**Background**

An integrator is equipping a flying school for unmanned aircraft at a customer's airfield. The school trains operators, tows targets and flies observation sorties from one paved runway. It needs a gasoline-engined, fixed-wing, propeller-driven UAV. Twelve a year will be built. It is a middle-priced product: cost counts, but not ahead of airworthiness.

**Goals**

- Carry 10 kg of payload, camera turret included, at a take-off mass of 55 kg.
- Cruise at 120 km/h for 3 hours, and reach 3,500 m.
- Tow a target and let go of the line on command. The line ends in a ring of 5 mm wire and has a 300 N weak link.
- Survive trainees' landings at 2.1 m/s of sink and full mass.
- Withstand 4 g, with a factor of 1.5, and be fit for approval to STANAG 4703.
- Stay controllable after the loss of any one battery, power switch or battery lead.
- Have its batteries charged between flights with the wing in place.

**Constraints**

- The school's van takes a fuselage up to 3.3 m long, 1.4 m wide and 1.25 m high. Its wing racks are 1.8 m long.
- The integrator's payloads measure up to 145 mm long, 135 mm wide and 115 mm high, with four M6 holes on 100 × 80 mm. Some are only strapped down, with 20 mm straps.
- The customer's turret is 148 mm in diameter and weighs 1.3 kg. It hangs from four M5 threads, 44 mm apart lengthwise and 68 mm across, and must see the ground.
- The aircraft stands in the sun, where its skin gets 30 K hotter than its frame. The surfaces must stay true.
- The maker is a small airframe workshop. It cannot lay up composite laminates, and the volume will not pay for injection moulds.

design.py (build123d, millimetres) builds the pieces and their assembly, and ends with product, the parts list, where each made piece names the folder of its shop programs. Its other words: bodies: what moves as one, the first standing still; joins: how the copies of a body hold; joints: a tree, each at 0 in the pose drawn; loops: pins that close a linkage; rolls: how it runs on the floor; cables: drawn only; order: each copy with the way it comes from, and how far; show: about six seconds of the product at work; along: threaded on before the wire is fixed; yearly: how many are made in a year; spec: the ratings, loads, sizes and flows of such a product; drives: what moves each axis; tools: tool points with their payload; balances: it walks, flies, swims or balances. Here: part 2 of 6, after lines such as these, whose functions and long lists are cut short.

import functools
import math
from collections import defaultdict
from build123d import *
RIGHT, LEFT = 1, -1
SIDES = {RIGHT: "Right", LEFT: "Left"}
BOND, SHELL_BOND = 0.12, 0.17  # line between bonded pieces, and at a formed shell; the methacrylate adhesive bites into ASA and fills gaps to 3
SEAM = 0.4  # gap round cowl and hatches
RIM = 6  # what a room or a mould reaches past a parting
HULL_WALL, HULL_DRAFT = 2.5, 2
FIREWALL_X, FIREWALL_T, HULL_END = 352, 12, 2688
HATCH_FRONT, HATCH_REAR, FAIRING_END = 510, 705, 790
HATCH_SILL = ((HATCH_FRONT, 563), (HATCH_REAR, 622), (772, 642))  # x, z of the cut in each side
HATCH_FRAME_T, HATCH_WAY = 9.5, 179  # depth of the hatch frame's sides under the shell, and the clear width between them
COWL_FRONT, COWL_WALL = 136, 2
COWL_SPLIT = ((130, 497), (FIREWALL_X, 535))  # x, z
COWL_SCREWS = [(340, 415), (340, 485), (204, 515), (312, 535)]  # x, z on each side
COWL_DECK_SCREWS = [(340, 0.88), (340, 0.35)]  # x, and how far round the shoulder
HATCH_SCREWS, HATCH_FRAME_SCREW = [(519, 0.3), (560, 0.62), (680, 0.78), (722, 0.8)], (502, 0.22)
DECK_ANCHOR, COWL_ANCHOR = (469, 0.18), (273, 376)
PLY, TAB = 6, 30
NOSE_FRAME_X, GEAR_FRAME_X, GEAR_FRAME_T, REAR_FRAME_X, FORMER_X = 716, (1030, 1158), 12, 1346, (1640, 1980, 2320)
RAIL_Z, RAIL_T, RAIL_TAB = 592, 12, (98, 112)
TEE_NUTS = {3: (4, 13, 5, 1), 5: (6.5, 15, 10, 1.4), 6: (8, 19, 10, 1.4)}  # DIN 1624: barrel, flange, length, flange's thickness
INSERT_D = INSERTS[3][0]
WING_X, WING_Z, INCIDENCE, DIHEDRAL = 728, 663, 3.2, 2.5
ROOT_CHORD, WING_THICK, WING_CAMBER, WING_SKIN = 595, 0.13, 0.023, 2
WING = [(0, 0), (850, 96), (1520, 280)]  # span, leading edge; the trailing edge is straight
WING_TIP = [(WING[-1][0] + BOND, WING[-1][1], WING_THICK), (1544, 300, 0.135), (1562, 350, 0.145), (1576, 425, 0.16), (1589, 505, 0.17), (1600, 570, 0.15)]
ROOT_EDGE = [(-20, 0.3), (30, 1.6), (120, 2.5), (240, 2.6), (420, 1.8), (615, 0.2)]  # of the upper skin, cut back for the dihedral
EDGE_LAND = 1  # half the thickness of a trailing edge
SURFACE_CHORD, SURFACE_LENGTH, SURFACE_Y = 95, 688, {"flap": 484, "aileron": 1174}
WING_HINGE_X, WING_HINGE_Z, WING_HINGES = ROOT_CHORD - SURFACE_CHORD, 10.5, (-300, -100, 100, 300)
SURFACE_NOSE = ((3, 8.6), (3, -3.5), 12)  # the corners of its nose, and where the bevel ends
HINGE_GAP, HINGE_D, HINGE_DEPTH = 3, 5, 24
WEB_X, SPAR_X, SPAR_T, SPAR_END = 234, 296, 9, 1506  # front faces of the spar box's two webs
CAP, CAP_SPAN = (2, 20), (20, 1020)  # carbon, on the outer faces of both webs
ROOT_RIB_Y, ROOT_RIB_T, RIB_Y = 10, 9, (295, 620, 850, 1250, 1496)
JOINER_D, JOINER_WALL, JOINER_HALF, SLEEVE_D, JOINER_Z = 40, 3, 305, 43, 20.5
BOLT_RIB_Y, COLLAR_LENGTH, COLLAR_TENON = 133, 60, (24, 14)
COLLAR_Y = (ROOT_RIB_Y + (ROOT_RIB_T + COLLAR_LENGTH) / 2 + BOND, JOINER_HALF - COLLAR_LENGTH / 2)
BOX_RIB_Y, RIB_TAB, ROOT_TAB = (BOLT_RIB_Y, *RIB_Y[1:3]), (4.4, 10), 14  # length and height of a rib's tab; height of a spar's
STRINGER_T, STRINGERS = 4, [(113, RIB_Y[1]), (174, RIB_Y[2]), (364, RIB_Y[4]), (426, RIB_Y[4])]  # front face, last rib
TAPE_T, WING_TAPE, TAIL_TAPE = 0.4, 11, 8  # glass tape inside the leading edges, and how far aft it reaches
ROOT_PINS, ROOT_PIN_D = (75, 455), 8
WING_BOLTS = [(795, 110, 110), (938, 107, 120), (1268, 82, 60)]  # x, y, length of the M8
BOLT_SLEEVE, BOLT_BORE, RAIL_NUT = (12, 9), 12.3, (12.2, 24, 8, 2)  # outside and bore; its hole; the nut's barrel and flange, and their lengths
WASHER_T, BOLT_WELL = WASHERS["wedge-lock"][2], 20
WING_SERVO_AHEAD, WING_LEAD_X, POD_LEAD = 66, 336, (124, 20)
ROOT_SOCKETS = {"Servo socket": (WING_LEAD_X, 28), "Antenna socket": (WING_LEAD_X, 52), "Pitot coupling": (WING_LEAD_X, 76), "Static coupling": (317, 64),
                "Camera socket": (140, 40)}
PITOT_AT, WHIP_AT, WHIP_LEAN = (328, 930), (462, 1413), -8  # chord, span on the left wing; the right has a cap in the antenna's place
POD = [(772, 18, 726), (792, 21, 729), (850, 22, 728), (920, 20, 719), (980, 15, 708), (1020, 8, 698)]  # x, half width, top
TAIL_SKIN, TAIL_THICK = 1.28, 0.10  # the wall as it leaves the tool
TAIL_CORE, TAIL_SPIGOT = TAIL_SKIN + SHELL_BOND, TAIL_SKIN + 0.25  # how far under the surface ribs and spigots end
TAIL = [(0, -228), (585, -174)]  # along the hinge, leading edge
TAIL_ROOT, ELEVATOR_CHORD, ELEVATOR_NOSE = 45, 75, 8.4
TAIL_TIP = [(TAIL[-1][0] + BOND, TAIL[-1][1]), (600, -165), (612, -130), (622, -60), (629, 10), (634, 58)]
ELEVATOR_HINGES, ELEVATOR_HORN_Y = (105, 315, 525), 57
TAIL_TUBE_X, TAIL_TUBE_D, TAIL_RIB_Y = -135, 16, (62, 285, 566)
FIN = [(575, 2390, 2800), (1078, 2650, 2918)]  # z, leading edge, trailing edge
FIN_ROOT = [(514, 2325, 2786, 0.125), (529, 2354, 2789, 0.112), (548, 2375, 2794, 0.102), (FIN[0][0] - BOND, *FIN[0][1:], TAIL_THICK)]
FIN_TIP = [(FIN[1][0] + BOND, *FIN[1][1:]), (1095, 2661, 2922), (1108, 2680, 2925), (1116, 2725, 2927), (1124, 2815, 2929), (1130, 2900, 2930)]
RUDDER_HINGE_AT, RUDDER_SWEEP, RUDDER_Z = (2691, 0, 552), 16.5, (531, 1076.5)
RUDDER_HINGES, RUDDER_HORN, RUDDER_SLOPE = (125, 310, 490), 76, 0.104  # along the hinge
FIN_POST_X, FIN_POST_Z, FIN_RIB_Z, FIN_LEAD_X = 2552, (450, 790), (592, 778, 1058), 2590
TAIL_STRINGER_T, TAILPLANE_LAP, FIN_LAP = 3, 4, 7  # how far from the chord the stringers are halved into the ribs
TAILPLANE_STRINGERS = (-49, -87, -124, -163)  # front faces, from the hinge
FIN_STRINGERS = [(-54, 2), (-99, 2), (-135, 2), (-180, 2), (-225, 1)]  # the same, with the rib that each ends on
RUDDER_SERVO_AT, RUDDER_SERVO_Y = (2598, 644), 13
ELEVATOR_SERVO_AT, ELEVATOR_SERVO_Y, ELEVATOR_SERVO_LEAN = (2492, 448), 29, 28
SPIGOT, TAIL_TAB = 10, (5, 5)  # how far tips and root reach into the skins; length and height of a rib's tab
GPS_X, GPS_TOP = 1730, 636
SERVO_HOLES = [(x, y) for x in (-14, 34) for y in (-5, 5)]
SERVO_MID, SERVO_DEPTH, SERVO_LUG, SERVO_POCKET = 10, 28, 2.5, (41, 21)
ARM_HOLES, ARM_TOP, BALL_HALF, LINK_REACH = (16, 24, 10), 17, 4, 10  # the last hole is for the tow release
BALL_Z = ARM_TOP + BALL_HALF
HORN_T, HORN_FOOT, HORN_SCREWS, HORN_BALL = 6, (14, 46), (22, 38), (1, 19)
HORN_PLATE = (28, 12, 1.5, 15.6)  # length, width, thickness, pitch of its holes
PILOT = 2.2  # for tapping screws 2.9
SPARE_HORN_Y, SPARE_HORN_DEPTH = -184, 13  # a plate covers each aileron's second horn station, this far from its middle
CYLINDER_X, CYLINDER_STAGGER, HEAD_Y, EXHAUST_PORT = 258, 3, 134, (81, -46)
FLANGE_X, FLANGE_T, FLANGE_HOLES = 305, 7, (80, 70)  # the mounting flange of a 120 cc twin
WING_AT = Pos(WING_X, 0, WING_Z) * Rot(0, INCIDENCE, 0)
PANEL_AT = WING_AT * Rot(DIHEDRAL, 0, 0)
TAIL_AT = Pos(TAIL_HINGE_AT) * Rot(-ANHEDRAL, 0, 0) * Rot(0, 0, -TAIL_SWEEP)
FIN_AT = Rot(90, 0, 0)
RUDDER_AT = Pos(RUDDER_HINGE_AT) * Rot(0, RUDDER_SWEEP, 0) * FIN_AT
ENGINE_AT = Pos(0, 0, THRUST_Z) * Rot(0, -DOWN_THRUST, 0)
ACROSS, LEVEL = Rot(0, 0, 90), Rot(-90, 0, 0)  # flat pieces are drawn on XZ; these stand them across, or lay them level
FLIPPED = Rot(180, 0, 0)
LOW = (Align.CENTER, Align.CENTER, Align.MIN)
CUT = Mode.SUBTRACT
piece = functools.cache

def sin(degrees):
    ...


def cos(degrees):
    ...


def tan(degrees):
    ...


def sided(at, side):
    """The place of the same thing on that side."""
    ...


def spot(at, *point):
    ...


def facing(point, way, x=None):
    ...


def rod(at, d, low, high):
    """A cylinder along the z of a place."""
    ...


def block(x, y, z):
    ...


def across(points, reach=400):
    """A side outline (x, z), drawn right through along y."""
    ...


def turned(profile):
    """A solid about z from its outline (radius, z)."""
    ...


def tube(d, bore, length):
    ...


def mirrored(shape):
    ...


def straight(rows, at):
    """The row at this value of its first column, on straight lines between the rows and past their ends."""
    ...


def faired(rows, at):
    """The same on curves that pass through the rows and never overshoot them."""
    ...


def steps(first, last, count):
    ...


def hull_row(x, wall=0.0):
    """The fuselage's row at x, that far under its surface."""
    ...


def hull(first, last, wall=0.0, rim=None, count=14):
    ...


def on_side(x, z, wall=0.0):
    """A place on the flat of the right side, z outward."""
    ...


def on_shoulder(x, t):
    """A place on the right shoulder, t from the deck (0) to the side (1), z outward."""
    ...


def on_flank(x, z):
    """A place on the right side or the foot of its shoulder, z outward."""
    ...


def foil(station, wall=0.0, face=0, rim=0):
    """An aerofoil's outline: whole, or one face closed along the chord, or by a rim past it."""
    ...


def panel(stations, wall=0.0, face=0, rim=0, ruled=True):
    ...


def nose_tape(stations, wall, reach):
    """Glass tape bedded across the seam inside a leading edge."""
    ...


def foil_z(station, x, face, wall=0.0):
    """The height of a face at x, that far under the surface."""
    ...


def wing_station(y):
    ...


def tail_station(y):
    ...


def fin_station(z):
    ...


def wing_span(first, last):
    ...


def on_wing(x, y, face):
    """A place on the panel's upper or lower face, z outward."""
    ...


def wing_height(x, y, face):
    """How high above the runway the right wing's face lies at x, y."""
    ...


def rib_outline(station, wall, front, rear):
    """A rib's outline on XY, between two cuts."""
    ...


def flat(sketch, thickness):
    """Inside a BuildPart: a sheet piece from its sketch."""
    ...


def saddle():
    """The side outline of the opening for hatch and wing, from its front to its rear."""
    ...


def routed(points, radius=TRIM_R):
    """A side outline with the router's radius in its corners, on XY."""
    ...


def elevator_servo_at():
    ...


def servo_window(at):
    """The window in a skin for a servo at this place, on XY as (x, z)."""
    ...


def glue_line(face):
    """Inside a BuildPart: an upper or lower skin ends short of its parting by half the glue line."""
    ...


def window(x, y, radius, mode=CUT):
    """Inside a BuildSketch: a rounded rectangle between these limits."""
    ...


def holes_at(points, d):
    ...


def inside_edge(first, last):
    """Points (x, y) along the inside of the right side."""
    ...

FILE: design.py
@piece
def make_wing_rail():
    edge = inside_edge(NOSE_FRAME_X, 1300)
    with BuildPart() as part:
        with BuildSketch(Plane.XZ) as outline:
            with BuildLine():
                Spline(edge)
                Polyline(edge[-1], (REAR_FRAME_X, 90), (REAR_FRAME_X, 64), (1240, 64), (1120, 90), (NOSE_FRAME_X, 90), edge[0])
            make_face()
            holes_at([(x, y) for x, y, _ in WING_BOLTS], BOLT_BORE)
            for x in GEAR_FRAME_X:  # the frames' tabs set the rails' distance
                window((x - 0.1, x + GEAR_FRAME_T + 0.1), (RAIL_TAB[0] - 0.1, RAIL_TAB[1] + 0.1), 0)
        flat(outline, RAIL_T)
    return part.part


def cowl_screws():
    """Places on the right side, z outward: two in the lower cowl, then those of the upper one."""
    return [on_flank(x, z) for x, z in COWL_SCREWS] + [on_shoulder(x, t) for x, t in COWL_DECK_SCREWS]


def both(places):
    return [sided(at, side) for at in places for side in SIDES]


def over_split(lift):
    (x0, z0), (x1, z1) = (straight(COWL_SPLIT, x) for x in (100, 400))
    return across([(x0, z0 + lift), (x1, z1 + lift), (x1, 700), (x0, 700)])


def cylinder_at(side):
    """z along the cylinder, outward."""
    return sided(ENGINE_AT * Pos(CYLINDER_X - side * CYLINDER_STAGGER, 0, 0) * Rot(-90, 0, 0), side)


@functools.cache
def cowl():
    with BuildPart() as part:
        add(hull(125, FIREWALL_X - SEAM, count=24))
        add(hull(COWL_FRONT + 5, FIREWALL_X + 4, COWL_WALL, count=24), mode=CUT)
        add(ENGINE_AT * block((100, COWL_FRONT), (-99, 99), (-99, 99)), mode=CUT)
        add(rod(ENGINE_AT * Rot(0, 90, 0), 84, 120, 150), mode=CUT)
        for side in SIDES:
            with BuildSketch(Plane(cylinder_at(side)).offset(50)):
                RectangleRounded(86, 98, 22)
            extrude(amount=70, mode=CUT)
        add([rod(at, 3.3, -5, 3) for at in both(cowl_screws())], mode=CUT)
    return part.part


@piece
def make_upper_cowl():
    with BuildPart() as part:
        add(cowl())
        add(over_split(SEAM / 2), mode=Mode.INTERSECT)
    return part.part


@piece
def make_lower_cowl():
    with BuildPart() as part:
        add(cowl())
        add(over_split(-SEAM / 2), mode=CUT)
        for side in SIDES:  # ways out for cylinders and headers
            add(cylinder_at(side) * block((-43, 43), sorted((0, -side * 60)), (50, 120)), mode=CUT)
            ahead = 2 * CYLINDER_STAGGER * (side == RIGHT)
            with BuildSketch(Plane.XZ.offset(-side * 50)):  # 9 clear of the header, and edged inside with aluminised glass tape
                Polygon((225, 456), (226, 424), (242 - ahead, 419), (251 - ahead, 398), (260 - ahead, 392), (302, 382), (316, 410), (303, 424), (303, 456), align=None)
            extrude(amount=-side * 70, mode=CUT)
        with BuildSketch(Plane.XZ.offset(50)):  # keyhole for the mixture needles
            with Locations((221, 398)):
                Circle(7)
            with Locations((234, 398)):
                SlotOverall(26, 6, rotation=-14)
        extrude(amount=60, mode=CUT)
        add(rod(sided(on_side(*COWL_ANCHOR), LEFT), 3.4, -5, 3), mode=CUT)
        with BuildSketch(Plane.XY.offset(300)):  # cooling outlet
            window((256, 380), (-48, 48), 16, Mode.ADD)
        extrude(amount=50, mode=CUT)
        for at in cowl_screws()[2:4]:  # lugs for the upper cowl
            x, y, z = at.position
            room = block((x - 6, x + 6), (y - 16, y + 9), (z - 22, z + 6)) - hull(x - 12, x + 12, COWL_WALL + 7, count=4)
            lug = (room & hull(x - 9, x + 9, COWL_WALL + 0.2, count=4)) + ((room & hull(x - 9, x + 9, 1, count=4)) - over_split(-2)) - rod(at, INSERT_D, -14, 0)
            add([lug, mirrored(lug)])
    return part.part


@piece
def make_cowl_ring():
    with BuildPart() as part:
        add(hull(FIREWALL_X - 20, FIREWALL_X - BOND, COWL_WALL + 0.15, count=4))
        add(hull(FIREWALL_X - 21, FIREWALL_X + 1, COWL_WALL + 8, count=4), mode=CUT)
        add(block((300, 400), (-200, 200), (300, 400)), mode=CUT)
        add([rod(at, INSERT_D, -14, 0) for at in both(cowl_screws()) if at.position.X > FIREWALL_X - 20], mode=CUT)
    return part.part


def hatch_screws():
    return both([on_shoulder(x, t) for x, t in HATCH_SCREWS])


def hatch_frame_screws():
    """They draw the frame's front bow up to the deck."""
    return both([on_shoulder(*HATCH_FRAME_SCREW)])


def deck(first, last):
    """The deck between two stations, inside the opening."""
    with BuildPart() as part:
        add(hull(HATCH_FRONT - 4, FAIRING_END, count=30))
        add(hull(HATCH_FRONT - 8, FAIRING_END + 4, HULL_WALL, count=30), mode=CUT)
        extrude(Plane.XZ * routed(saddle()).moved(Pos(SEAM, SEAM)), 200, both=True, mode=Mode.INTERSECT)
        add(block((first, last), (-200, 200), (500, 720)), mode=Mode.INTERSECT)
        add([rod(at, 3.3, -5, 3) for at in hatch_screws() if first < at.position.X < last], mode=CUT)
    return part.part


@piece
def make_hatch():
    return deck(HATCH_FRONT - 2, HATCH_REAR)


@functools.cache
def wing_centre(clear):
    """Both panels near the middle, with a clearance."""
    right = (PANEL_AT * panel(wing_span(-12, 170), -clear)) & block((0, 2000), (0, 200), (0, 900))
    return right + mirrored(right)


@piece
def make_wing_fairing():
    with BuildPart() as part:
        add(deck(HATCH_REAR + SEAM, 757))
        add(wing_centre(0.6), mode=CUT)
    return max(part.solids(), key=lambda solid: solid.volume)


@piece
def make_hatch_frame():
    (x0, z0), (x1, z1) = HATCH_SILL[0], straight(HATCH_SILL, 730)
    with BuildPart() as part:
        add(hull(x0 - 14, x1, HULL_WALL + 0.2, count=26))
        add(hull(x0 - 18, x1 + 4, HULL_WALL + HATCH_FRAME_T), mode=CUT)
        add(hull(x0 - 14, x0 + 14, HULL_WALL + 3, count=4) - hull(x0 - 18, x0 + 18, HULL_WALL + 15, count=4))  # the front bow is deeper
        add(across([(x0 - 20, z0 - 16), (x1 + 2, z1 - 14), (x1 + 2, z1 + 22), (x0 + 14, z0 + 35), (x0 + 14, 700), (x0 - 20, 700)]), mode=Mode.INTERSECT)
        add(block((x0 + 14, x1 + 4), (-HATCH_WAY / 2, HATCH_WAY / 2), (500, 720)), mode=CUT)
        add([rod(at, INSERT_D, -18, 0) for at in hatch_screws() + hatch_frame_screws()], mode=CUT)
    return part.part


@piece
def make_tail_cap():
    with BuildPart() as part:
        add(hull(HULL_END + BOND, HULL_END + 12, count=3))
        fillet(part.faces().sort_by(Axis.X)[-1].edges(), 5)
        add(hull(HULL_END - 8, HULL_END + 1, HULL_WALL + BOND, count=3))
    return part.part


# ======================================================================== Wing
def wing_bolt_at(k):
    """Upright, on the rail."""
    return Pos(*WING_BOLTS[k][:2], RAIL_Z + RAIL_T)


def bolt_seat(k):
    """How far above the rail its washer lies."""
    return WING_BOLTS[k][2] - RAIL_T - RAIL_NUT[3] - WASHER_T


def servo_cover_at(name):
    """On the lower skin under the arm of a servo: x along the span, z into the wing."""
    place = on_wing(WING_HINGE_X - WING_SERVO_AHEAD, SURFACE_Y[name] + HORN_T / 2 + BALL_HALF, -1)
    return facing(place.position, -Plane(place).z_dir, (0, 1, 0))


COVER_OPENING, COVER_SCREWS = ((-53, 4), (-31, 31)), [(x, y) for x in (-59, 10) for y in (-35, 35)]


def wing_cuts(face):
    """What is routed out of a skin, on XY."""
    cuts = [routed([(WING_HINGE_X - 1, 1600), (WING_HINGE_X - 1, SURFACE_Y["flap"] - SURFACE_LENGTH / 2 - 3), (650, SURFACE_Y["flap"] - SURFACE_LENGTH / 2 - 3), (650, 1600)], 3.2)]
    if face > 0:
        return cuts + [Face(Wire.make_polygon([*ROOT_EDGE[::-1], (ROOT_EDGE[0][0], -40), (ROOT_EDGE[-1][0], -40)]))]
    for name in SURFACE_Y:
        corners = [spot(servo_cover_at(name), COVER_OPENING[0][a], COVER_OPENING[1][b], 0) for a, b in ((0, 0), (0, 1), (1, 1), (1, 0))]
        cuts.append(routed([(p.X, p.Y) for p in corners], 3.2))
    return cuts


def root_sockets(side):
    return list(ROOT_SOCKETS) if side == LEFT else ["Servo socket"]


def wing_holes(face, side):
    """Place (z outward) and diameter of the holes in a skin, drawn as on the right."""
    holes = [(PANEL_AT.inverse() * Pos(x, y, wing_height(x, y, face)) * (Rot(0, 0, 0) if face > 0 else FLIPPED), BOLT_WELL if face > 0 else 23) for x, y, _ in WING_BOLTS]
    if face < 0:
        holes += [(servo_cover_at(name) * Pos(x, y) * FLIPPED, 3.3) for name in SURFACE_Y for x, y in COVER_SCREWS]
        holes += [(on_wing(*ROOT_SOCKETS[name], -1), 12.2) for name in root_sockets(side)]
    else:
        holes += [(on_wing(*WHIP_AT, 1), 10.1)]
    if side == LEFT:
        holes += [(on_wing(*POD_LEAD, 1), 5) if face > 0 else (on_wing(*PITOT_AT, -1), 10.1)]
    return holes


@functools.cache
def wing_shell(face):
    with BuildPart() as part:
        add(panel(wing_span(SEAM / 2, WING[-1][0]), 0, face))
        glue_line(face)
        for outline in wing_cuts(face):
            extrude(outline, 99, both=True, mode=CUT)
        add(panel(wing_span(-9, WING[-1][0] + 3), WING_SKIN, face, RIM), mode=CUT)
    return part.part


def wing_skin(face, side):
    with BuildPart() as part:
        add(wing_shell(face))
        add([rod(at, d, -9, 6) for at, d in wing_holes(face, side)], mode=CUT)
    return part.part if side == RIGHT else mirrored(part.part)


@piece
def make_right_upper_skin():
    return wing_skin(1, RIGHT)


@piece
def make_right_lower_skin():
    return wing_skin(-1, RIGHT)


@piece
def make_left_upper_skin():
    return wing_skin(1, LEFT)


@piece
def make_left_lower_skin():
    return wing_skin(-1, LEFT)


@piece
def make_wing_tape(side):
    tape = nose_tape(wing_span(ROOT_RIB_Y + ROOT_RIB_T, WING[-1][0] - SPIGOT - 2), WING_SKIN, WING_TAPE)
    return tape if side == RIGHT else mirrored(tape)


# The panel's skeleton. Two capped webs form a box round the joiner. At 6 g (1080 N m at the root) each collar passes 4700 N to them:
# 0.6 MPa in its glue, 1.8 MPa under the caps. From the root rib out, stringers keep the flat bays under 60 wide, so that they buckle at 9 MPa; sun and 4 g give 7.5.
REAR_SPAR_X = WING_HINGE_X - HINGE_GAP - SPAR_T
BOX = (WEB_X + SPAR_T, SPAR_X)  # between the webs
JOINER_X = sum(BOX) / 2
RIB_WALL = WING_SKIN + 0.24
UPRIGHT = Rot(0, 0, -DIHEDRAL)  # on a spar's XY


def rib_at(y):
    """Ribs stand upright, square to the joiner."""
    return WING_AT * Pos(0, y, y * tan(DIHEDRAL))


def rib_station(y):
    return wing_station(y / cos(DIHEDRAL) + 0.5)


def rib_thickness(y):
    return ROOT_RIB_T if y <= BOLT_RIB_Y else PLY


def midway(x, y):
    """Half way between the skins."""
    return sum(foil_z(rib_station(y), x, face) for face in (1, -1)) / 2


def joiner_height(y):
    return JOINER_Z - y * tan(DIHEDRAL)


def spar_edge(station, x, thickness, face, wall=WING_SKIN + BOND):
    return face * min(face * foil_z(station, v, face, wall) for v in (x, x + thickness))


def wing_spar_outline(x, thickness, first, last):
    """A spar between the skins and two upright ends, on XY as (span, height)."""
    with BuildSketch() as outline:
        with BuildLine():
            ends = []
            for face in (1, -1):
                start, end = ((y + spar_edge(rib_station(y), x, thickness, face) * sin(DIHEDRAL)) / cos(DIHEDRAL) for y in (first, last))
                cranks = [row[0] for row in wing_span(start, end)]
                runs = [[(y, spar_edge(wing_station(y), x, thickness, face)) for y in steps(a, b, 6)] for a, b in zip(cranks, cranks[1:])]
                for run in runs:
                    Spline(run)
                ends.append((runs[0][0], runs[-1][-1]))
            for a, b in zip(*ends):
                Line(a, b)
        make_face()
    return outline.sketch


def mortise(y, z, wide, high, mode=CUT):
    """Inside a spar's BuildSketch: an upright rectangle about the height z of a rib at y."""
    with Locations(UPRIGHT * Pos(y, y * tan(DIHEDRAL) + z)):
        Rectangle(wide, high, mode=mode)


def wing_spar(x, last, ribs, holes=(), collars=()):
    """A spar with a tab into the root rib, mortises for ribs and collars, and holes (y, z, d)."""
    with BuildPart() as part:
        with BuildSketch(Plane.XZ) as outline:
            add(wing_spar_outline(x, SPAR_T, ROOT_RIB_Y + ROOT_RIB_T / 2, last))
            mortise(ROOT_RIB_Y + 1, midway(x, ROOT_RIB_Y), ROOT_RIB_T, ROOT_TAB, Mode.ADD)
            for y in ribs:
                mortise(y, midway(x, y), rib_thickness(y) + 0.35, RIB_TAB[1] + 0.2)
            for y in collars:
                mortise(y, joiner_height(y), COLLAR_TENON[0] + 0.3, COLLAR_TENON[1] + 0.3)
            for y, z, d in holes:
                holes_at([(y, z)], d)
        flat(outline, SPAR_T)
    return part.part


@piece
def make_main_spar():
    return wing_spar(SPAR_X, SPAR_END, (BOLT_RIB_Y, *RIB_Y), [(y, midway(SPAR_X, y), 14) for y in (1110, 1190, 1310, 1390)], COLLAR_Y)


@piece
def make_front_web():
    return wing_spar(WEB_X, RIB_Y[3] - PLY / 2, (BOLT_RIB_Y, *RIB_Y[:3]), [(y, midway(WEB_X, y), 14) for y in (1110, 1190)], COLLAR_Y)


def hinge_stations():
    return [centre + y for centre in SURFACE_Y.values() for y in WING_HINGES]


@piece
def make_rear_spar():
    return wing_spar(REAR_SPAR_X, SPAR_END, (BOLT_RIB_Y, *RIB_Y), [(y, WING_HINGE_Z, HINGE_D + 0.1) for y in hinge_stations()])


CAP_X = (WEB_X - CAP[0], SPAR_X + SPAR_T)  # front faces


def cap_at(x, face):
    """The middle of a carbon cap, y along it."""
    a, b = (Vector(x + CAP[0] / 2, y, spar_edge(wing_station(y), x, CAP[0], face, WING_SKIN + 1 + CAP[1] / 2)) for y in CAP_SPAN)
    return Pos((a + b) / 2) * Rot(math.degrees(math.atan2(b.Z - a.Z, b.Y - a.Y)), 0, 0)


@piece
def make_spar_cap():
    with BuildPart() as part:
        Box(CAP[0], CAP_SPAN[1] - CAP_SPAN[0], CAP[1])
    return part.part


def servo_bays(x):
    """Where along the span a stringer at x bridges a servo."""
    return [(y - 64, y + 29) for y in SURFACE_Y.values() if abs(x - WING_HINGE_X + WING_SERVO_AHEAD) < 50]


def stringer_windows(k):
    x, last = STRINGERS[k]
    stops = sorted([(y - rib_thickness(y) / 2, y + rib_thickness(y) / 2) for y in (ROOT_RIB_Y, BOLT_RIB_Y, *RIB_Y) if y <= last] + servo_bays(x))
    edges = [steps(a + 5, b - 5, round((b - a) / 70) + 1) for (_, a), (b, _) in zip(stops, stops[1:])]
    return [(a + 5, b - 5) for row in edges for a, b in zip(row, row[1:])]


def lap_height(x, y):
    """Where a stringer and a rib meet in their halving. The bolt rib needs its depth, and is only notched."""
    return foil_z(rib_station(y), x, -1) + 14 if y == BOLT_RIB_Y and x < WEB_X else midway(x, y)


@piece
def make_stringer(k):
    """Carries both skins. It is halved from below into the ribs that it crosses."""
    x, last = STRINGERS[k]
    with BuildPart() as part:
        with BuildSketch(Plane.XZ) as outline:
            add(wing_spar_outline(x, STRINGER_T, ROOT_RIB_Y + ROOT_RIB_T / 2 + BOND, last - PLY / 2 - BOND))
            for y in (BOLT_RIB_Y, *RIB_Y[:RIB_Y.index(last)]):
                mortise(y, lap_height(x, y) + 40, rib_thickness(y) + 0.2, 80)
            for a, b in servo_bays(x):
                window((a, b), (-40, foil_z(wing_station(a), x, -1) + 24), 6)
            for a, b in stringer_windows(k):
                heights = [spar_edge(wing_station(b), x, STRINGER_T, face, WING_SKIN + 8) for face in (-1, 1)]
                window((a, b), heights, 4)
        flat(outline, STRINGER_T)
    return part.part


def sleeve_hole(y):
    """Inside a BuildSketch: the joiner sleeve's hole in a rib at y."""
    holes_at([(JOINER_X, joiner_height(y))], SLEEVE_D + 0.4)


@piece
def make_root_rib():
    station = rib_station(ROOT_RIB_Y)
    with BuildPart() as part:
        with BuildSketch(Plane.XZ) as outline:
            add(rib_outline(station, RIB_WALL + 0.1, station[1] + 5, 555))
            sleeve_hole(ROOT_RIB_Y)
            holes_at([(x, 11 - ROOT_RIB_Y * tan(DIHEDRAL)) for x in ROOT_PINS], ROOT_PIN_D + 0.1)
            for x in (WEB_X, SPAR_X, REAR_SPAR_X):
                z = midway(x, ROOT_RIB_Y)
                window((x - 0.1, x + SPAR_T + 0.1), (z - ROOT_TAB / 2 - 0.15, z + ROOT_TAB / 2 + 0.15), 0)
            for ends, heights in (((123, 168), (-6, 30)), ((184, 220), (-6, 30)), ((320, 358), (0, 22)), ((374, 412), (0, 20))):  # between the stringers
                window(ends, heights, 9)
        flat(outline, ROOT_RIB_T)
    return part.part


def wing_rib(y, front, rear, tabs):
    """A rib between two cuts. tabs: the front face of each spar that it enters, and the way that it points."""
    station, thickness = rib_station(y + 0.6 * (y >= WING[1][0])), rib_thickness(y)  # the outer nose is swept more
    wall = RIB_WALL + 0.05 * (thickness > PLY)
    stringers = [(x, last) for x, last in STRINGERS if front < x < rear and y <= last]
    edges = [max(front, station[1] + 30), *(v for x, _ in stringers for v in (x, x + STRINGER_T)), rear]
    with BuildPart() as part:
        with BuildSketch(Plane.XZ) as outline:
            add(rib_outline(station, wall, front, rear))
            for x, sense in tabs:
                z, reach = midway(x, y), (rear - 1, x + RIB_TAB[0]) if sense > 0 else (x + SPAR_T - RIB_TAB[0], front + 1)
                window(reach, (z - RIB_TAB[1] / 2, z + RIB_TAB[1] / 2), 0, Mode.ADD)
            for x, last in stringers:
                if y < last:
                    window((x - 0.125, x + STRINGER_T + 0.125), (-40, lap_height(x, y) + 0.2), 0)
            if y == BOLT_RIB_Y and front < JOINER_X < rear:
                sleeve_hole(y)
            elif y > BOLT_RIB_Y or front > SPAR_X:
                for a, b in zip(edges[::2], edges[1::2]):
                    low, high = (spar_edge(station, a + 10, b - a - 20, face, wall + 10) for face in (-1, 1))
                    if b - a > 40 and high - low > 12:
                        window((a + 10, b - 10), (low, high), 5.5)
        flat(outline, thickness)
    return part.part


def rib_ahead(y):
    """From the nose tape to the front cap, or to the main spar where the front web ends."""
    x, rear = (WEB_X, CAP_X[0]) if y < CAP_SPAN[1] else (SPAR_X, SPAR_X)
    return wing_rib(y, rib_station(y)[1] + WING_TAPE + 3, rear, [(x, 1)])


def rib_behind(y):
    return wing_rib(y, CAP_X[1] + CAP[0] * (y < CAP_SPAN[1]), REAR_SPAR_X, [(SPAR_X, -1), (REAR_SPAR_X, 1)])


@piece
def make_nose_rib(k):
    return rib_ahead(RIB_Y[k])


@piece
def make_bolt_rib():
    """Takes the fuselage's weight from both front bolts to the spar box."""
    return rib_ahead(BOLT_RIB_Y)


@piece
def make_rear_bolt_rib():
    return rib_behind(BOLT_RIB_Y)


@piece
def make_rear_rib(k):
    return rib_behind(RIB_Y[k])


@piece
def make_box_rib(k):
    return wing_rib(BOX_RIB_Y[k], *BOX, [(WEB_X, -1), (SPAR_X, 1)])


@piece
def make_joiner_collar(k):
    """Fills the spar box round the sleeve, with a tenon through each web. It stands as a rib does."""
    y, half, r = COLLAR_Y[k], COLLAR_LENGTH / 2, SLEEVE_D / 2 + 0.1
    sides, (wide, high) = (BOX[0] + BOND, BOX[1] - BOND), COLLAR_TENON
    axis = Pos(JOINER_X, 0, joiner_height(y))
    with BuildPart() as part:
        with BuildSketch(Plane.XZ):
            Polygon(*[(x, foil_z(rib_station(y - face * half), x, face, RIB_WALL) - face * half * tan(DIHEDRAL)) for face in (-1, 1) for x in sides[::-face]], align=None)
        extrude(amount=half, both=True)
        add(block((WEB_X + 0.3, SPAR_X + SPAR_T - 0.3), (-wide / 2, wide / 2), (joiner_height(y) - high / 2, joiner_height(y) + high / 2)))
        add(axis * LEVEL * turned([(0, -half), (r + 1, -half), (r, 1 - half), (r, half - 1), (r + 1, half), (0, half)]), mode=CUT)
    return part.part


@piece
def make_wing_joiner():
    r, bore, length = JOINER_D / 2 - 0.05, JOINER_D / 2 - JOINER_WALL, 2 * JOINER_HALF
    return turned([(bore, 0), (r - 1, 0), (r, 2), (r, length - 2), (r - 1, length), (bore, length)])


@piece
def make_joiner_sleeve():
    """Both are bonded with the joiner in them as the gauge."""
    deep, bore, r = JOINER_HALF - 3.5, JOINER_D / 2, SLEEVE_D / 2
    return turned([(bore + 0.6, 0), (r, 0), (r, deep + 1), (r - 1, deep + 2), (0, deep + 2), (0, deep), (bore, deep), (bore, 1)])


def hard_point(k):
    """Fills the wing round a bolt up to the bolt rib or the rear spar, and stands on the rail. The bolt's head stands proud of the skin."""
    at, (x, y, _) = wing_bolt_at(k), WING_BOLTS[k]
    with BuildPart() as part:
        add(rod(at, 34, 0, 130))
        if x < WING_X + SPAR_X:
            add(at * block((-18, 18), (0, BOLT_RIB_Y - ROOT_RIB_T / 2 - BOND - y), (0, 130)))
        else:
            add(PANEL_AT * block((REAR_SPAR_X + SPAR_T + BOND, x - WING_X), (y - 25, y + 25), (-40, 40)))
        add(PANEL_AT * panel(wing_span(y - 40, y + 40), WING_SKIN + BOND), mode=Mode.INTERSECT)
        add([rod(at, 22, 0, wing_height(x, y, -1) + 7 - at.position.Z), rod(at, BOLT_WELL - 1, bolt_seat(k) - 8, bolt_seat(k))])
        add([rod(at, BOLT_BORE, -1, 130), rod(at, BOLT_WELL, bolt_seat(k), 130)], mode=CUT)
    return part.part


@piece
def make_hard_point(k, side):
    return hard_point(k) if side == RIGHT else mirrored(make_hard_point(k, RIGHT))


SLEEVE_SPIGOT = RAIL_T - RAIL_NUT[2]  # how far a bolt's sleeve enters the rail


@piece
def make_bolt_sleeve(k):
    """Locates the wing in the rail, and stands on the nut: the bolt's 8 kN of preload pass through metal only (160 MPa here).
    All six are bonded with the wing on its rails as the gauge."""
    (r, bore), low = (d / 2 for d in BOLT_SLEEVE), -SLEEVE_SPIGOT
    return turned([(bore, low), (r - 0.3, low), (r, low + 1), (r, bolt_seat(k)), (bore, bolt_seat(k))])


@piece
def make_rail_nut():
    """Tapped M8; its flange stands on z = 0."""
    barrel, flange, length, thick = RAIL_NUT
    return turned([(4, -length), (barrel / 2 - 0.3, -length), (barrel / 2, 0.3 - length), (barrel / 2, 0), (flange / 2, 0), (flange / 2, thick), (4, thick)])

@piece
def make_root_socket():
    """For a 12 mm hole."""
    return turned([(0, -9), (6, -9), (6, 0.05), (8, 0.05), (8, 3), (6, 3), (6, 12), (4.5, 12), (4.5, ROOT_SOCKET_FLOOR), (0, ROOT_SOCKET_FLOOR)])


ROOT_SOCKET_FLOOR = 4


def hollow(station, wall):
    """The aerofoil that leaves about this wall inside another."""
    y, nose, tail, thick, camber = station
    chord = tail - nose - 10.5 * wall
    return y, nose + 1.5 * wall, tail - 9 * wall, (thick * (tail - nose) - 2 * wall) / chord, camber * (tail - nose) / chord


def tip(stations, root, wall, spar):
    """A hollow tip through these stations, with a spigot that goes into the skins ahead of the rear spar."""
    y, nose = stations[0][:2]
    reach = stations[-1][0] - y
    room = [root(y - SPIGOT - 1), *(faired(stations, y + reach * share) for share in (0.04, 0.3, 0.52))]
    with BuildPart() as part:
        add(panel([faired(stations, y + reach * sin(angle)) for angle in steps(0, 90, 10)]))
        add(panel([root(y - SPIGOT), root(y + 1)], wall) & block((nose + 3, spar), (y - 50, y + 50), (-99, 99)))
        add(panel([hollow(station, wall + 2) for station in room]) & block((nose - 20, spar - 3), (y - 50, y + 99), (-99, 99)), mode=CUT)
    return part.part


@piece
def make_right_wing_tip():
    return tip([(y, x, ROOT_CHORD, thick, WING_CAMBER) for y, x, thick in WING_TIP], wing_station, WING_SKIN + BOND, REAR_SPAR_X)


@piece
def make_left_wing_tip():
    return mirrored(make_right_wing_tip())


def surface_section():
    """The section of flap and aileron about their hinge (x, z), from the top of the nose round under it."""
    top, chin, bevel = SURFACE_NOSE
    under = foil_z(wing_station(0), WING_HINGE_X + bevel, -1)
    return [top, chin, (bevel, round(under - WING_HINGE_Z, 1)), (SURFACE_CHORD, -EDGE_LAND - WING_HINGE_Z), (SURFACE_CHORD, EDGE_LAND - WING_HINGE_Z)]


def elevator_section():
    return [(HINGE_GAP, ELEVATOR_NOSE), (HINGE_GAP, -ELEVATOR_NOSE), (ELEVATOR_CHORD, -EDGE_LAND), (ELEVATOR_CHORD, EDGE_LAND)]


class Wedge:
    """A control surface near its horn, about its hinge: the upper and the lower face as two points (x, z) each."""

    def __init__(self, upper, lower):
        self.upper, self.lower = upper, lower
        self.lean = math.degrees(math.atan2(upper[0][1] - upper[1][1], upper[1][0] - upper[0][0]))

    def under(self, x):
        return straight(self.lower, x)

    def ball(self):
        return HORN_BALL[0], self.under(HORN_FOOT[0])[1] - HORN_BALL[1]

    def screws(self):
        """Places on the upper face, z outward, of the screws that come out at the horn's foot."""
        places = []
        for x in HORN_SCREWS:
            deep = (straight(self.upper, x)[1] - self.under(x)[1]) * cos(self.lean)
            places.append((Pos(x, 0, self.under(x)[1]) * Rot(0, self.lean, 0) * Pos(0, 0, deep), deep))
        return places


WING_WEDGE = Wedge(surface_section()[::4], surface_section()[2:4])
TAIL_WEDGE = Wedge(elevator_section()[::3], elevator_section()[1:3])
WING_HINGE_DROOP = 9


def hinge_hole(y, droop=0):
    """z out of the nose."""
    return Pos(0, y, 0) * Rot(0, droop - 90, 0) * Pos(0, 0, -HINGE_GAP / cos(droop))


def surface_holes(hinges, horn, wedge, droop=0):
    """Place, diameter and depth."""
    return [(hinge_hole(y, droop), HINGE_D + 0.1, HINGE_DEPTH) for y in hinges] + [(Pos(0, horn, 0) * at, 3.4, deep + 3) for at, deep in wedge.screws()]


def strip(section, first, last, holes):
    with BuildPart() as part:
        with BuildSketch(Plane.XZ.offset(-first)):
            Polygon(*section, align=None)
        extrude(amount=last - first, dir=(0, 1, 0))
        add([rod(at, d, -deep, 1) for at, d, deep in holes], mode=CUT)
    return part.part


def wing_surface_holes():
    return surface_holes(WING_HINGES, 0, WING_WEDGE, WING_HINGE_DROOP)


@piece
def make_wing_surface():
    return strip(surface_section(), -SURFACE_LENGTH / 2, SURFACE_LENGTH / 2, wing_surface_holes())


def spare_horn_screws():
    return [Pos(0, SPARE_HORN_Y, 0) * at for at, _ in WING_WEDGE.screws()]


def aileron_holes():
    return wing_surface_holes() + [(at, PILOT, SPARE_HORN_DEPTH) for at in spare_horn_screws()]


@piece
def make_right_aileron():
    return strip(surface_section(), -SURFACE_LENGTH / 2, SURFACE_LENGTH / 2, aileron_holes())


@piece
def make_left_aileron():
    return mirrored(make_right_aileron())


def horn_holes(wedge):
    """Place (z outward) and depth of the M3 holes in a horn's foot."""
    return [(at * Pos(0, 0, -deep), 11) for at, deep in wedge.screws()]


def horn_outline(wedge):
    front, rear = (Vector(wedge.under(x)) for x in HORN_FOOT)
    with BuildSketch() as outline:
        with BuildLine():
            Polyline(Vector(wedge.ball()) + (-5.5 * cos(35), 5.5 * sin(35)), front + (-1, -4), front, rear, rear + (-2, -17), Vector(wedge.ball()) + (1, -5.4))
            ThreePointArc(Vector(wedge.ball()) + (1, -5.4), Vector(wedge.ball()) + (-5.5 * cos(30), -5.5 * sin(30)), Vector(wedge.ball()) + (-5.5 * cos(35), 5.5 * sin(35)))
        make_face()
    return outline.sketch


def horn(wedge):
    with BuildPart() as part:
        with BuildSketch(Plane.XZ) as outline:
            add(horn_outline(wedge))
            holes_at([wedge.ball()], 3)
        flat(outline, HORN_T)
        add([rod(at, 3, -deep, 2) for at, deep in horn_holes(wedge)], mode=CUT)
    return part.part


@piece
def make_wing_horn():
    return horn(WING_WEDGE)


@piece
def make_tail_horn():
    return horn(TAIL_WEDGE)


@piece
def make_horn_plate():
    length, width, thickness, pitch = HORN_PLATE
    with BuildPart() as part:
        with BuildSketch(Plane.XZ) as outline:
            RectangleRounded(length, width, 4)
            holes_at([(s * pitch / 2, 0) for s in SIDES], 3.4)
        flat(outline, thickness)
    return part.part


COVER_SERVO = Pos(-BALL_Z, SERVO_MID, 10.2) * facing((0, 0, 0), (1, 0, 0), (0, -1, 0))


@piece
def make_servo_cover():
    with BuildPart() as part:
        with BuildSketch():
            window((-64, 15), (-40, 40), 5, Mode.ADD)
            window((-9, -2), (-26, 26), 3)
            holes_at(COVER_SCREWS, 3.3)
        extrude(amount=-2)
        for s in SIDES:
            add(block((-BALL_Z - 10, -BALL_Z), sorted((s * 20.5, s * 29)), (0, 20)))
        add([rod(COVER_SERVO * Pos(x, y), PILOT, -11, 1) for x, y in SERVO_HOLES], mode=CUT)
    return part.part


@piece
def make_cover_doubler():
    with BuildPart() as part:
        with BuildSketch(Plane.XZ) as outline:
            window((-68, 19), (-44, 44), 6, Mode.ADD)
            window(*COVER_OPENING, 3)
            holes_at(COVER_SCREWS, TEE_NUTS[3][0])
        flat(outline, PLY)
    return part.part


CAMERA_AT = facing((POD[0][0] + 3, 0, POD[0][2] - 15), (-1, 0, 0), (0, 1, 0))
CAMERA_SCREW = CAMERA_AT * Pos(10, 0, -9) * Rot(0, 90, 0)  # the tip of a set screw on the right, z outward


def pod_body(rows, wall=0.0):
    def section(x, half, top):
        with BuildSketch(Plane.YZ.offset(x)) as outline:
            window((wall - half, half - wall), (660, top - wall), 0.4 * (half - wall), Mode.ADD)
        return outline.sketch.face().outer_wire()
    return Solid.make_loft([section(*faired(POD, x)) for x in steps(rows[0], rows[1], 9)])


@piece
def make_camera_pod():
    with BuildPart() as part:
        add(pod_body((POD[0][0], POD[-1][0])))
        add(wing_centre(BOND), mode=CUT)
        add(pod_body((POD[0][0] + 20, 900), 2.2), mode=CUT)
        add([rod(CAMERA_AT, 20.4, -19, 5), rod(CAMERA_SCREW, 3.4, -2, 3), rod(CAMERA_SCREW, INSERT_D, 2, 14)], mode=CUT)
        with BuildSketch(Plane.XZ):  # cooling window on the left
            window((828, 850), (709, 716), 2, Mode.ADD)
        extrude(amount=30, mode=CUT)
    return max(part.solids(), key=lambda solid: solid.volume)


@piece
def make_pilot_camera():
    with BuildPart() as part:
        add(rod(Pos(), 20, -16, 9))
        with Locations((0, 0, 7.5)):
            Cylinder(7.5, 2, align=LOW, mode=CUT)
    return part.part


@piece
def make_whip_antenna():
    with BuildPart() as part:
        add(turned([(0, -9), (5, -9), (5, 0), (10, 0), (10, 2), (6.5, 7), (0, 7)]))
        add(Pos(0, 0, 5) * Rot(0, WHIP_LEAN, 0) * turned([(0, 0), (5.5, 0), (5.5, 50), (3.8, 80), (1.8, 129), (0, 130)]))
    return part.part


@piece
def make_antenna_cap():
    return turned([(0, -6), (5, -6), (5, 0), (10, 0), (10, 2), (6.5, 7), (4, 7), (4, 16), (3, 17), (0, 17)])


@piece
def make_pitot():
    """z down from the wing, x aft."""
    with BuildPart() as part:
        add(rod(Pos(), 10, -12, 1))
        with BuildSketch():
            Ellipse(17, 7)
        with BuildSketch(Plane.XY.offset(63)):
            with Locations((-8, 0)):
                Ellipse(14, 5)
        loft()
        add(Pos(6, 0, 63) * Rot(0, -87, 0) * turned([(0, 0), (4, 0), (6.5, 8), (6.5, 38), (7.5, 38), (7.5, 56), (6.5, 56), (6, 118), (2, 146), (1, 146), (1, 130), (0, 130)]))
    return part.part


# ======================================================================== Tail
TAIL_END, TAIL_SPAR_X = TAIL[-1][0], -HINGE_GAP - PLY


@piece
def make_tailplane_skin_a():
    """Upper on the right, lower on the left."""
    with BuildPart() as part:
        add(panel([tail_station(TAIL_ROOT), tail_station(TAIL_END)], 0, 1))
        glue_line(1)
        add(panel([tail_station(TAIL_ROOT - 3), tail_station(TAIL_END + 3)], TAIL_SKIN, 1, RIM), mode=CUT)
        add(block((-1, 99), (0, 700), (-30, 30)), mode=CUT)
    return part.part


@piece
def make_tailplane_skin_b():
    return mirrored(make_tailplane_skin_a())


@piece
def make_tailplane_spar():
    with BuildPart() as part:
        with BuildSketch(Plane.XZ) as outline:
            edge = [(y, spar_edge(tail_station(y), TAIL_SPAR_X, PLY, 1, TAIL_SKIN)) for y in (TAIL_ROOT + 1, TAIL_END - 1)]
            Polygon(*edge, *[(y, -z) for y, z in edge[::-1]], align=None)
            holes_at([(y, 0) for y in ELEVATOR_HINGES], HINGE_D + 0.1)
            for y in TAIL_RIB_Y:
                window((y - PLY / 2 - 0.1, y + PLY / 2 + 0.1), (-TAIL_TAB[1] / 2 - 0.1, TAIL_TAB[1] / 2 + 0.1), 0)
        flat(outline, PLY)
    return part.part


@piece
def make_tailplane_rib(k):
    station = tail_station(TAIL_RIB_Y[k] + PLY / 2)
    with BuildPart() as part:
        with BuildSketch(Plane.XZ) as outline:
            add(rib_outline(station, TAIL_CORE, station[1] + TAIL_TAPE + 2, TAIL_SPAR_X))
            window((TAIL_SPAR_X - 1, TAIL_SPAR_X + TAIL_TAB[0]), (-TAIL_TAB[1] / 2, TAIL_TAB[1] / 2), 0, Mode.ADD)
            if k < 2:
                holes_at([(TAIL_TUBE_X, 0)], TAIL_TUBE_D + 0.3)
                for x in TAILPLANE_STRINGERS:
                    window((x - 0.1, x + TAIL_STRINGER_T + 0.1), (TAILPLANE_LAP - 0.2, 30), 0)
            for rear, front in zip(TAILPLANE_STRINGERS, TAILPLANE_STRINGERS[1:3]):
                window((front + TAIL_STRINGER_T + 7, rear - 7), (-4, 4), 3.5)
        flat(outline, PLY)
    return part.part


# Stringers keep the tail's flat bays under 45 wide. Full control at 51 m/s puts 1110 Pa on a surface; its skins buckle at six times that,
# and with 30 K of sun on top of one and a half times that they stay true within 0.4.
def tail_stringer(half, ribs, lap, ways=()):
    """Carries both skins. half gives its half height along it; ribs and ways (for a tube) are pairs of limits. It is halved into all ribs but the last."""
    first, last, stops = ribs[0][0], ribs[-1][0] - BOND, sorted([*ribs, *ways])
    with BuildPart() as part:
        with BuildSketch(Plane.XZ) as outline:
            with BuildLine():
                for face in (1, -1):
                    Spline([(y, face * half(y)) for y in steps(first, last, 9)])
                for y in (first, last):
                    Line((y, -half(y)), (y, half(y)))
            make_face()
            for a, b in ribs[:-1]:
                window((a - 0.1, b + 0.1), (-30, lap), 0)
            for ends in ways:
                window(ends, (-TAIL_TUBE_D / 2 - 0.5, TAIL_TUBE_D / 2 + 0.5), 8)
            for (_, start), (end, _) in zip(stops, stops[1:]):
                row = steps(start + 4, end - 4, max(round((end - start) / 50), 1) + 1)
                for a, b in zip(row, row[1:]):
                    high = min(half(a), half(b)) - 5
                    if high > 3 and b - a > 25:
                        window((a + 4, b - 4), (-high, high), 2.5)
        flat(outline, TAIL_STRINGER_T)
    return part.part


@piece
def make_tailplane_stringer(k):
    def half(y):
        return spar_edge(tail_station(y), TAILPLANE_STRINGERS[k], TAIL_STRINGER_T, 1, TAIL_CORE)
    return tail_stringer(half, [(y - PLY / 2, y + PLY / 2) for y in TAIL_RIB_Y], TAILPLANE_LAP)


@piece
def make_tailplane_tape():
    return nose_tape([tail_station(TAIL_ROOT + SPIGOT + 1), tail_station(TAIL_END - SPIGOT - 1)], TAIL_SKIN, TAIL_TAPE)


TAIL_TUBE_Y = (4, TAIL_RIB_Y[1] + 6)


@piece
def make_tailplane_tube():
    return tube(TAIL_TUBE_D, TAIL_TUBE_D - 3, TAIL_TUBE_Y[1] - TAIL_TUBE_Y[0])


@piece
def make_right_tailplane_tip():
    return tip([(y, x, ELEVATOR_CHORD, TAIL_THICK, 0) for y, x in TAIL_TIP], tail_station, TAIL_SPIGOT, TAIL_SPAR_X - 1)


@piece
def make_left_tailplane_tip():
    return mirrored(make_right_tailplane_tip())


ELEVATOR_SPAN = (TAIL_ROOT + 1.5, TAIL_END - 1.5)


def elevator_holes():
    return surface_holes(ELEVATOR_HINGES, ELEVATOR_HORN_Y, TAIL_WEDGE)


@piece
def make_right_elevator():
    return strip(elevator_section(), *ELEVATOR_SPAN, elevator_holes())


@piece
def make_left_elevator():
    return mirrored(make_right_elevator())


RUDDER_IN_FIN = FIN_AT.inverse() * RUDDER_AT


def behind_hinge(offset):
    """On the fin's XY: all that lies aft of a line beside the rudder's hinge."""
    return routed([tuple(spot(RUDDER_IN_FIN, x, y, 0))[:2] for x, y in ((offset, 640), (offset, -90), (200, -90), (200, 640))], 3.2)


def rudder_servo_at():
    x, z = RUDDER_SERVO_AT
    return facing((x, -RUDDER_SERVO_Y, z), (0, -1, 0), (sin(RUDDER_SWEEP), 0, cos(RUDDER_SWEEP)))


def fin_cuts(face):
    return [behind_hinge(-HINGE_GAP)] + [servo_window(rudder_servo_at())] * (face > 0)


def fin_skin(face):
    with BuildPart() as part:
        add(panel([fin_station(row[0]) for row in FIN], 0, face))
        glue_line(face)
        add(panel([fin_station(FIN[0][0] - 3), fin_station(FIN[1][0] + 3)], TAIL_SKIN, face, RIM), mode=CUT)
        for outline in fin_cuts(face):
            extrude(outline, 40, both=True, mode=CUT)
        lap = Solid.extrude(Pos(0, 0, -40) * behind_hinge(-HINGE_GAP - 0.4), (0, 0, 80))  # the inner edge is broken
        add(panel([fin_station(FIN[0][0] - 3), fin_station(FIN[1][0] + 3)], TAIL_SKIN - 0.3, face, RIM) & lap, mode=CUT)
    return part.part


@piece
def make_left_fin_skin():
    return fin_skin(1)


@piece
def make_right_fin_skin():
    return fin_skin(-1)


def along_hinge(z, offset=0):
    """How far along the hinge a line that lies so far aft of it reaches this height."""
    return (z - RUDDER_HINGE_AT[2] + offset * sin(RUDDER_SWEEP)) / cos(RUDDER_SWEEP)


@piece
def make_fin_spar():
    def half(y):
        point = spot(RUDDER_IN_FIN, -HINGE_GAP, y, 0)
        return foil_z(fin_station(point.Y), point.X, 1, TAIL_SKIN + 0.1)
    with BuildPart() as part:
        with BuildSketch(Plane.XZ) as outline:
            edge = [(y, half(y)) for y in (along_hinge(FIN[0][0]), along_hinge(FIN[1][0] - 4))]
            Polygon(*edge, *[(y, -z) for y, z in edge[::-1]], align=None)
            holes_at([(y, 0) for y in RUDDER_HINGES], HINGE_D + 0.1)
            for z in FIN_RIB_Z:  # the ribs' tabs go in aslant
                low, high = (spot(RUDDER_IN_FIN.inverse(), fin_spar_front(z + s * PLY / 2) + deep, z + s * PLY / 2, 0).Y for s, deep in ((-1, 0), (1, TAIL_TAB[0] - 2)))
                window((low - 0.1, high + 0.2), (-TAIL_TAB[1] / 2 - 0.1, TAIL_TAB[1] / 2 + 0.1), 0)
        flat(outline, PLY)
    return part.part


def beside_hinge(z, offset):
    """The x at this height of a line that lies so far aft of the hinge."""
    return RUDDER_HINGE_AT[0] + (z - RUDDER_HINGE_AT[2]) * tan(RUDDER_SWEEP) + offset / cos(RUDDER_SWEEP)


def fin_spar_front(z):
    return beside_hinge(z, TAIL_SPAR_X)


@piece
def make_fin_rib(k):
    z = FIN_RIB_Z[k]
    station = fin_station(z + PLY / 2)
    rear = fin_spar_front(z - PLY / 2) - BOND
    with BuildPart() as part:
        with BuildSketch(Plane.XZ) as outline:
            add(rib_outline(station, TAIL_SPIGOT, station[1] + TAIL_TAPE + 2, rear))
            window((rear - 1, rear + TAIL_TAB[0]), (-TAIL_TAB[1] / 2, TAIL_TAB[1] / 2), 0, Mode.ADD)
            if z < FIN_POST_Z[1]:
                holes_at([(FIN_POST_X, 0)], TAIL_TUBE_D + 0.3)
            for x, last in FIN_STRINGERS:  # they cross aslant
                if k < last:
                    window((beside_hinge(z - PLY / 2, x) - 0.1, beside_hinge(z + PLY / 2, x + TAIL_STRINGER_T) + 0.1), (-30, 0.2 - FIN_LAP), 0)
            for (aft, _), (ahead, _) in zip(FIN_STRINGERS, FIN_STRINGERS[1:3]):
                window((beside_hinge(z, ahead + TAIL_STRINGER_T + 6), beside_hinge(z, aft - 6)), (-5, 5), 4.5)
        flat(outline, PLY)
    return part.part


@piece
def make_fin_stringer(k):
    x, last = FIN_STRINGERS[k]
    faces = (x, x + TAIL_STRINGER_T)

    def half(y):
        return min(foil_z(fin_station(point.Y), point.X, 1, TAIL_CORE) for point in (spot(RUDDER_IN_FIN, v, y, 0) for v in faces))
    ribs = [(along_hinge(z - PLY / 2, faces[0]), along_hinge(z + PLY / 2, faces[1])) for z in FIN_RIB_Z[:last + 1]]
    post = [(FIN_POST_X + s * (TAIL_TUBE_D / 2 + 1) - RUDDER_HINGE_AT[0] - v * cos(RUDDER_SWEEP)) / sin(RUDDER_SWEEP) for s, v in zip((-1, 1), faces[::-1])]
    return tail_stringer(half, ribs, FIN_LAP, [tuple(post)] * (ribs[0][1] < post[0] < ribs[1][0]))


@piece
def make_fin_tape():
    return nose_tape([fin_station(FIN[0][0] + SPIGOT + 1), fin_station(FIN[1][0] - SPIGOT - 1)], TAIL_SKIN, TAIL_TAPE)


@piece
def make_fin_post():
    return tube(TAIL_TUBE_D, TAIL_TUBE_D - 3, FIN_POST_Z[1] - FIN_POST_Z[0])


@piece
def make_fin_tip():
    return tip([(*row, TAIL_THICK, 0) for row in FIN_TIP], fin_station, TAIL_SPIGOT, fin_spar_front(FIN[1][0] - SPIGOT) - 1)


def rudder_half(x, y):
    """Half the rudder's thickness, at a point about its hinge."""
    point = spot(RUDDER_IN_FIN, x, y, 0)
    return EDGE_LAND + RUDDER_SLOPE * (straight(FIN, point.Y)[2] - point.X) * cos(TRAILING_SWEEP)


TRAILING_SWEEP = math.degrees(math.atan2(FIN[1][2] - FIN[0][2], FIN[1][0] - FIN[0][0]))
RUDDER_STOCK = 104
RUDDER_STRIP = Pos(straight(FIN, RUDDER_Z[0])[2], RUDDER_Z[0]) * Rot(0, 0, -TRAILING_SWEEP)  # on the fin's XY: the foot of the trailing edge, y up along it
RUDDER_IN_STRIP = RUDDER_STRIP.inverse() * RUDDER_IN_FIN
RUDDER_LENGTH = (RUDDER_Z[1] - RUDDER_Z[0]) / cos(TRAILING_SWEEP)
RUDDER_HORN_AT = Pos(0, RUDDER_HORN, 0) * FLIPPED * Pos(0, 0, ELEVATOR_NOSE - rudder_half(HINGE_GAP, RUDDER_HORN))


def rudder_section():
    thick = EDGE_LAND + RUDDER_SLOPE * RUDDER_STOCK
    return [(-RUDDER_STOCK, thick), (-RUDDER_STOCK, -thick), (0, -EDGE_LAND), (0, EDGE_LAND)]


def rudder_screws():
    """About the rudder's hinge: the horn's screws, whose heads lie on the right face."""
    thicker = 2 * RUDDER_HORN_AT.position.Z * cos(TAIL_WEDGE.lean)
    return [(RUDDER_HORN_AT * at * Pos(0, 0, thicker), deep + thicker) for at, deep in TAIL_WEDGE.screws()]


def rudder_holes():
    holes = [(hinge_hole(y), HINGE_D + 0.1, HINGE_DEPTH) for y in RUDDER_HINGES] + [(at, 3.4, deep + 3) for at, deep in rudder_screws()]
    return [(RUDDER_IN_STRIP * at, d, deep) for at, d, deep in holes]


RUDDER_WEDGE = math.degrees(math.atan(RUDDER_SLOPE))


def rudder_nose():
    """Two points on the middle of its nose, past both ends."""
    return [spot(RUDDER_IN_STRIP, HINGE_GAP, y, 0) for y in (-70, 600)]


@piece
def make_rudder():
    foot, head = rudder_nose()
    with BuildPart() as part:
        add(strip(rudder_section(), -40, RUDDER_LENGTH + 10, rudder_holes()))
        add(RUDDER_STRIP.inverse() * block((2000, 3000), RUDDER_Z, (-20, 20)), mode=Mode.INTERSECT)
        split(bisect_by=Plane(foot, z_dir=(head - foot).cross(Vector(0, 0, 1))))
    return part.part


def servo_pocket(at):
    """The room for a servo, the slot that its lead goes down, and the pilot holes of its screws."""
    x, y = SERVO_POCKET
    room = [at * block((SERVO_MID - x / 2, SERVO_MID + x / 2), (-y / 2, y / 2), (-SERVO_DEPTH - 12, 1)), at * block((SERVO_MID - 29, SERVO_MID + 29), (-11.5, 11.5), (0, 30))]
    room.append(at * block((SERVO_MID - 28, 0), (-2, 2), (-SERVO_DEPTH, 1)))
    return room + [rod(at * Pos(x, y), PILOT, -10, 1) for x, y in SERVO_HOLES]


@piece
def make_rudder_servo_block():
    at = rudder_servo_at()
    with BuildPart() as part:
        add(at * block((SERVO_MID - 32, SERVO_MID + 32), (-16, 16), (-50, 20)))
        add(FIN_AT * Solid.make_loft([foil(fin_station(590), TAIL_SKIN + BOND), foil(fin_station(700), TAIL_SPIGOT + 0.05)], True), mode=Mode.INTERSECT)
        add(servo_pocket(at), mode=CUT)
        add(at * block((-30, 0), (-4, 4), (-40, -18)), mode=CUT)
    return part.part


@piece
def make_elevator_servo_block():
    at = elevator_servo_at()
    with BuildPart() as part:
        add(at * block((SERVO_MID - 34, SERVO_MID + 34), (-16, 16), (-80, 20)))
        add(block((2520, FIN_POST_X + 12), (-50, 50), (FIN_POST_Z[0] - 4, 478)))
        add(hull(2440, 2590, HULL_WALL + BOND), mode=Mode.INTERSECT)
        add([cut for side in SIDES for cut in servo_pocket(sided(at, side))], mode=CUT)
        add(at * block((-30, 0), (-5, 5), (-ELEVATOR_SERVO_Y - 10, 10 - ELEVATOR_SERVO_Y)), mode=CUT)
        add(rod(Pos(FIN_POST_X, 0), TAIL_TUBE_D + 0.2, FIN_POST_Z[0], 500), mode=CUT)
    return part.part


@piece
def make_tail_root():
    """The foot of the fin, with the roots of the tailplane."""
    top, wall, spar = FIN_ROOT[-1][0], TAIL_CORE + 4, fin_spar_front(FIN[0][0]) - 1
    starboard = block((2000, 3000), (0, 200), (400, 700))
    ahead = block((-300, TAIL_SPAR_X - 1), (-20, 99), (-30, 30))
    stub = panel([tail_station(-14), tail_station(TAIL_ROOT - BOND)]) + (panel([tail_station(TAIL_ROOT - 2), tail_station(TAIL_ROOT + SPIGOT)], TAIL_SPIGOT) & ahead)
    stub = (TAIL_AT * stub) & starboard
    with BuildPart() as part:
        add(FIN_AT * panel([(*row, 0) for row in FIN_ROOT], ruled=False))
        add(FIN_AT * (panel([fin_station(top - 2), fin_station(top + SPIGOT)], TAIL_SPIGOT) & block((2000, spar), (500, 700), (-30, 30))))
        add([stub, mirrored(stub)])
        add(RUDDER_AT * block((-HINGE_GAP, 200), (-99, 99), (-26, 26)), mode=CUT)
        add(block((2640, 2720), (-99, 99), (500, hull_row(HULL_END)[3] + BOND)), mode=CUT)
        add(hull(2300, HULL_END, -BOND), mode=CUT)
        room = panel([hollow(fin_station(z), wall) for z in (520, top + SPIGOT + 1)])
        for x in ((2000, 2458), (2490, FIN_POST_X - 12), (FIN_POST_X + 12, spar - 18)):  # webs stay at the tubes
            add(FIN_AT * (room & block(x, (500, 700), (-30, 30))), mode=CUT)
        add(rod(Pos(FIN_POST_X, 0), TAIL_TUBE_D + 0.2, 500, 600), mode=CUT)
        room = panel([hollow(tail_station(y), wall) for y in (24, TAIL_ROOT + SPIGOT + 1)])
        for x in ((-300, TAIL_TUBE_X - 12), (TAIL_TUBE_X + 12, TAIL_SPAR_X - 4)):
            pocket = TAIL_AT * (room & block(x, (0, 99), (-30, 30)))
            add([pocket, mirrored(pocket)], mode=CUT)
        add([rod(sided(TAIL_AT * Pos(TAIL_TUBE_X, 0) * LEVEL, side), TAIL_TUBE_D + 0.2, TAIL_TUBE_Y[0] - 0.5, 70) for side in SIDES], mode=CUT)
    return part.part


@piece
def make_gps_mast():
    at = Pos(GPS_X, 0, hull_row(GPS_X)[3])
    high = GPS_TOP - 20 - at.position.Z
    with BuildPart() as part:
        add(at * turned([(5, -10), (22, -10), (22, 3), (14, 9), (14, high - 8), (26, high - 2), (26, high), (5, high)]))
        add(hull(GPS_X - 60, GPS_X + 60, -BOND, count=5), mode=CUT)
    return part.part


@piece
def make_gps_antenna():
    with BuildPart() as part:
        Cylinder(43, 20, align=LOW)
        fillet(part.edges().sort_by(Axis.Z)[-1], 13)
        fillet(part.edges().sort_by(Axis.Z)[0], 5)
        add(rod(Pos(), 9.8, -10, 0))
    return part.part


# ======================================================================== Power plant
ALONG = Rot(0, 90, 0)  # z aft along x
CARB_SIDES = {"throttle": LEFT, "choke": RIGHT}


def flange_holes():
    return [(a * FLANGE_HOLES[0] / 2, b * FLANGE_HOLES[1] / 2) for b in (1, -1) for a in SIDES]


def exhaust_port(side):
    """On the engine, z down out of the port."""
    return Pos(CYLINDER_X - side * CYLINDER_STAGGER, side * EXHAUST_PORT[0], EXHAUST_PORT[1]) * FLIPPED


PORT_SCREWS = (-19, 19)
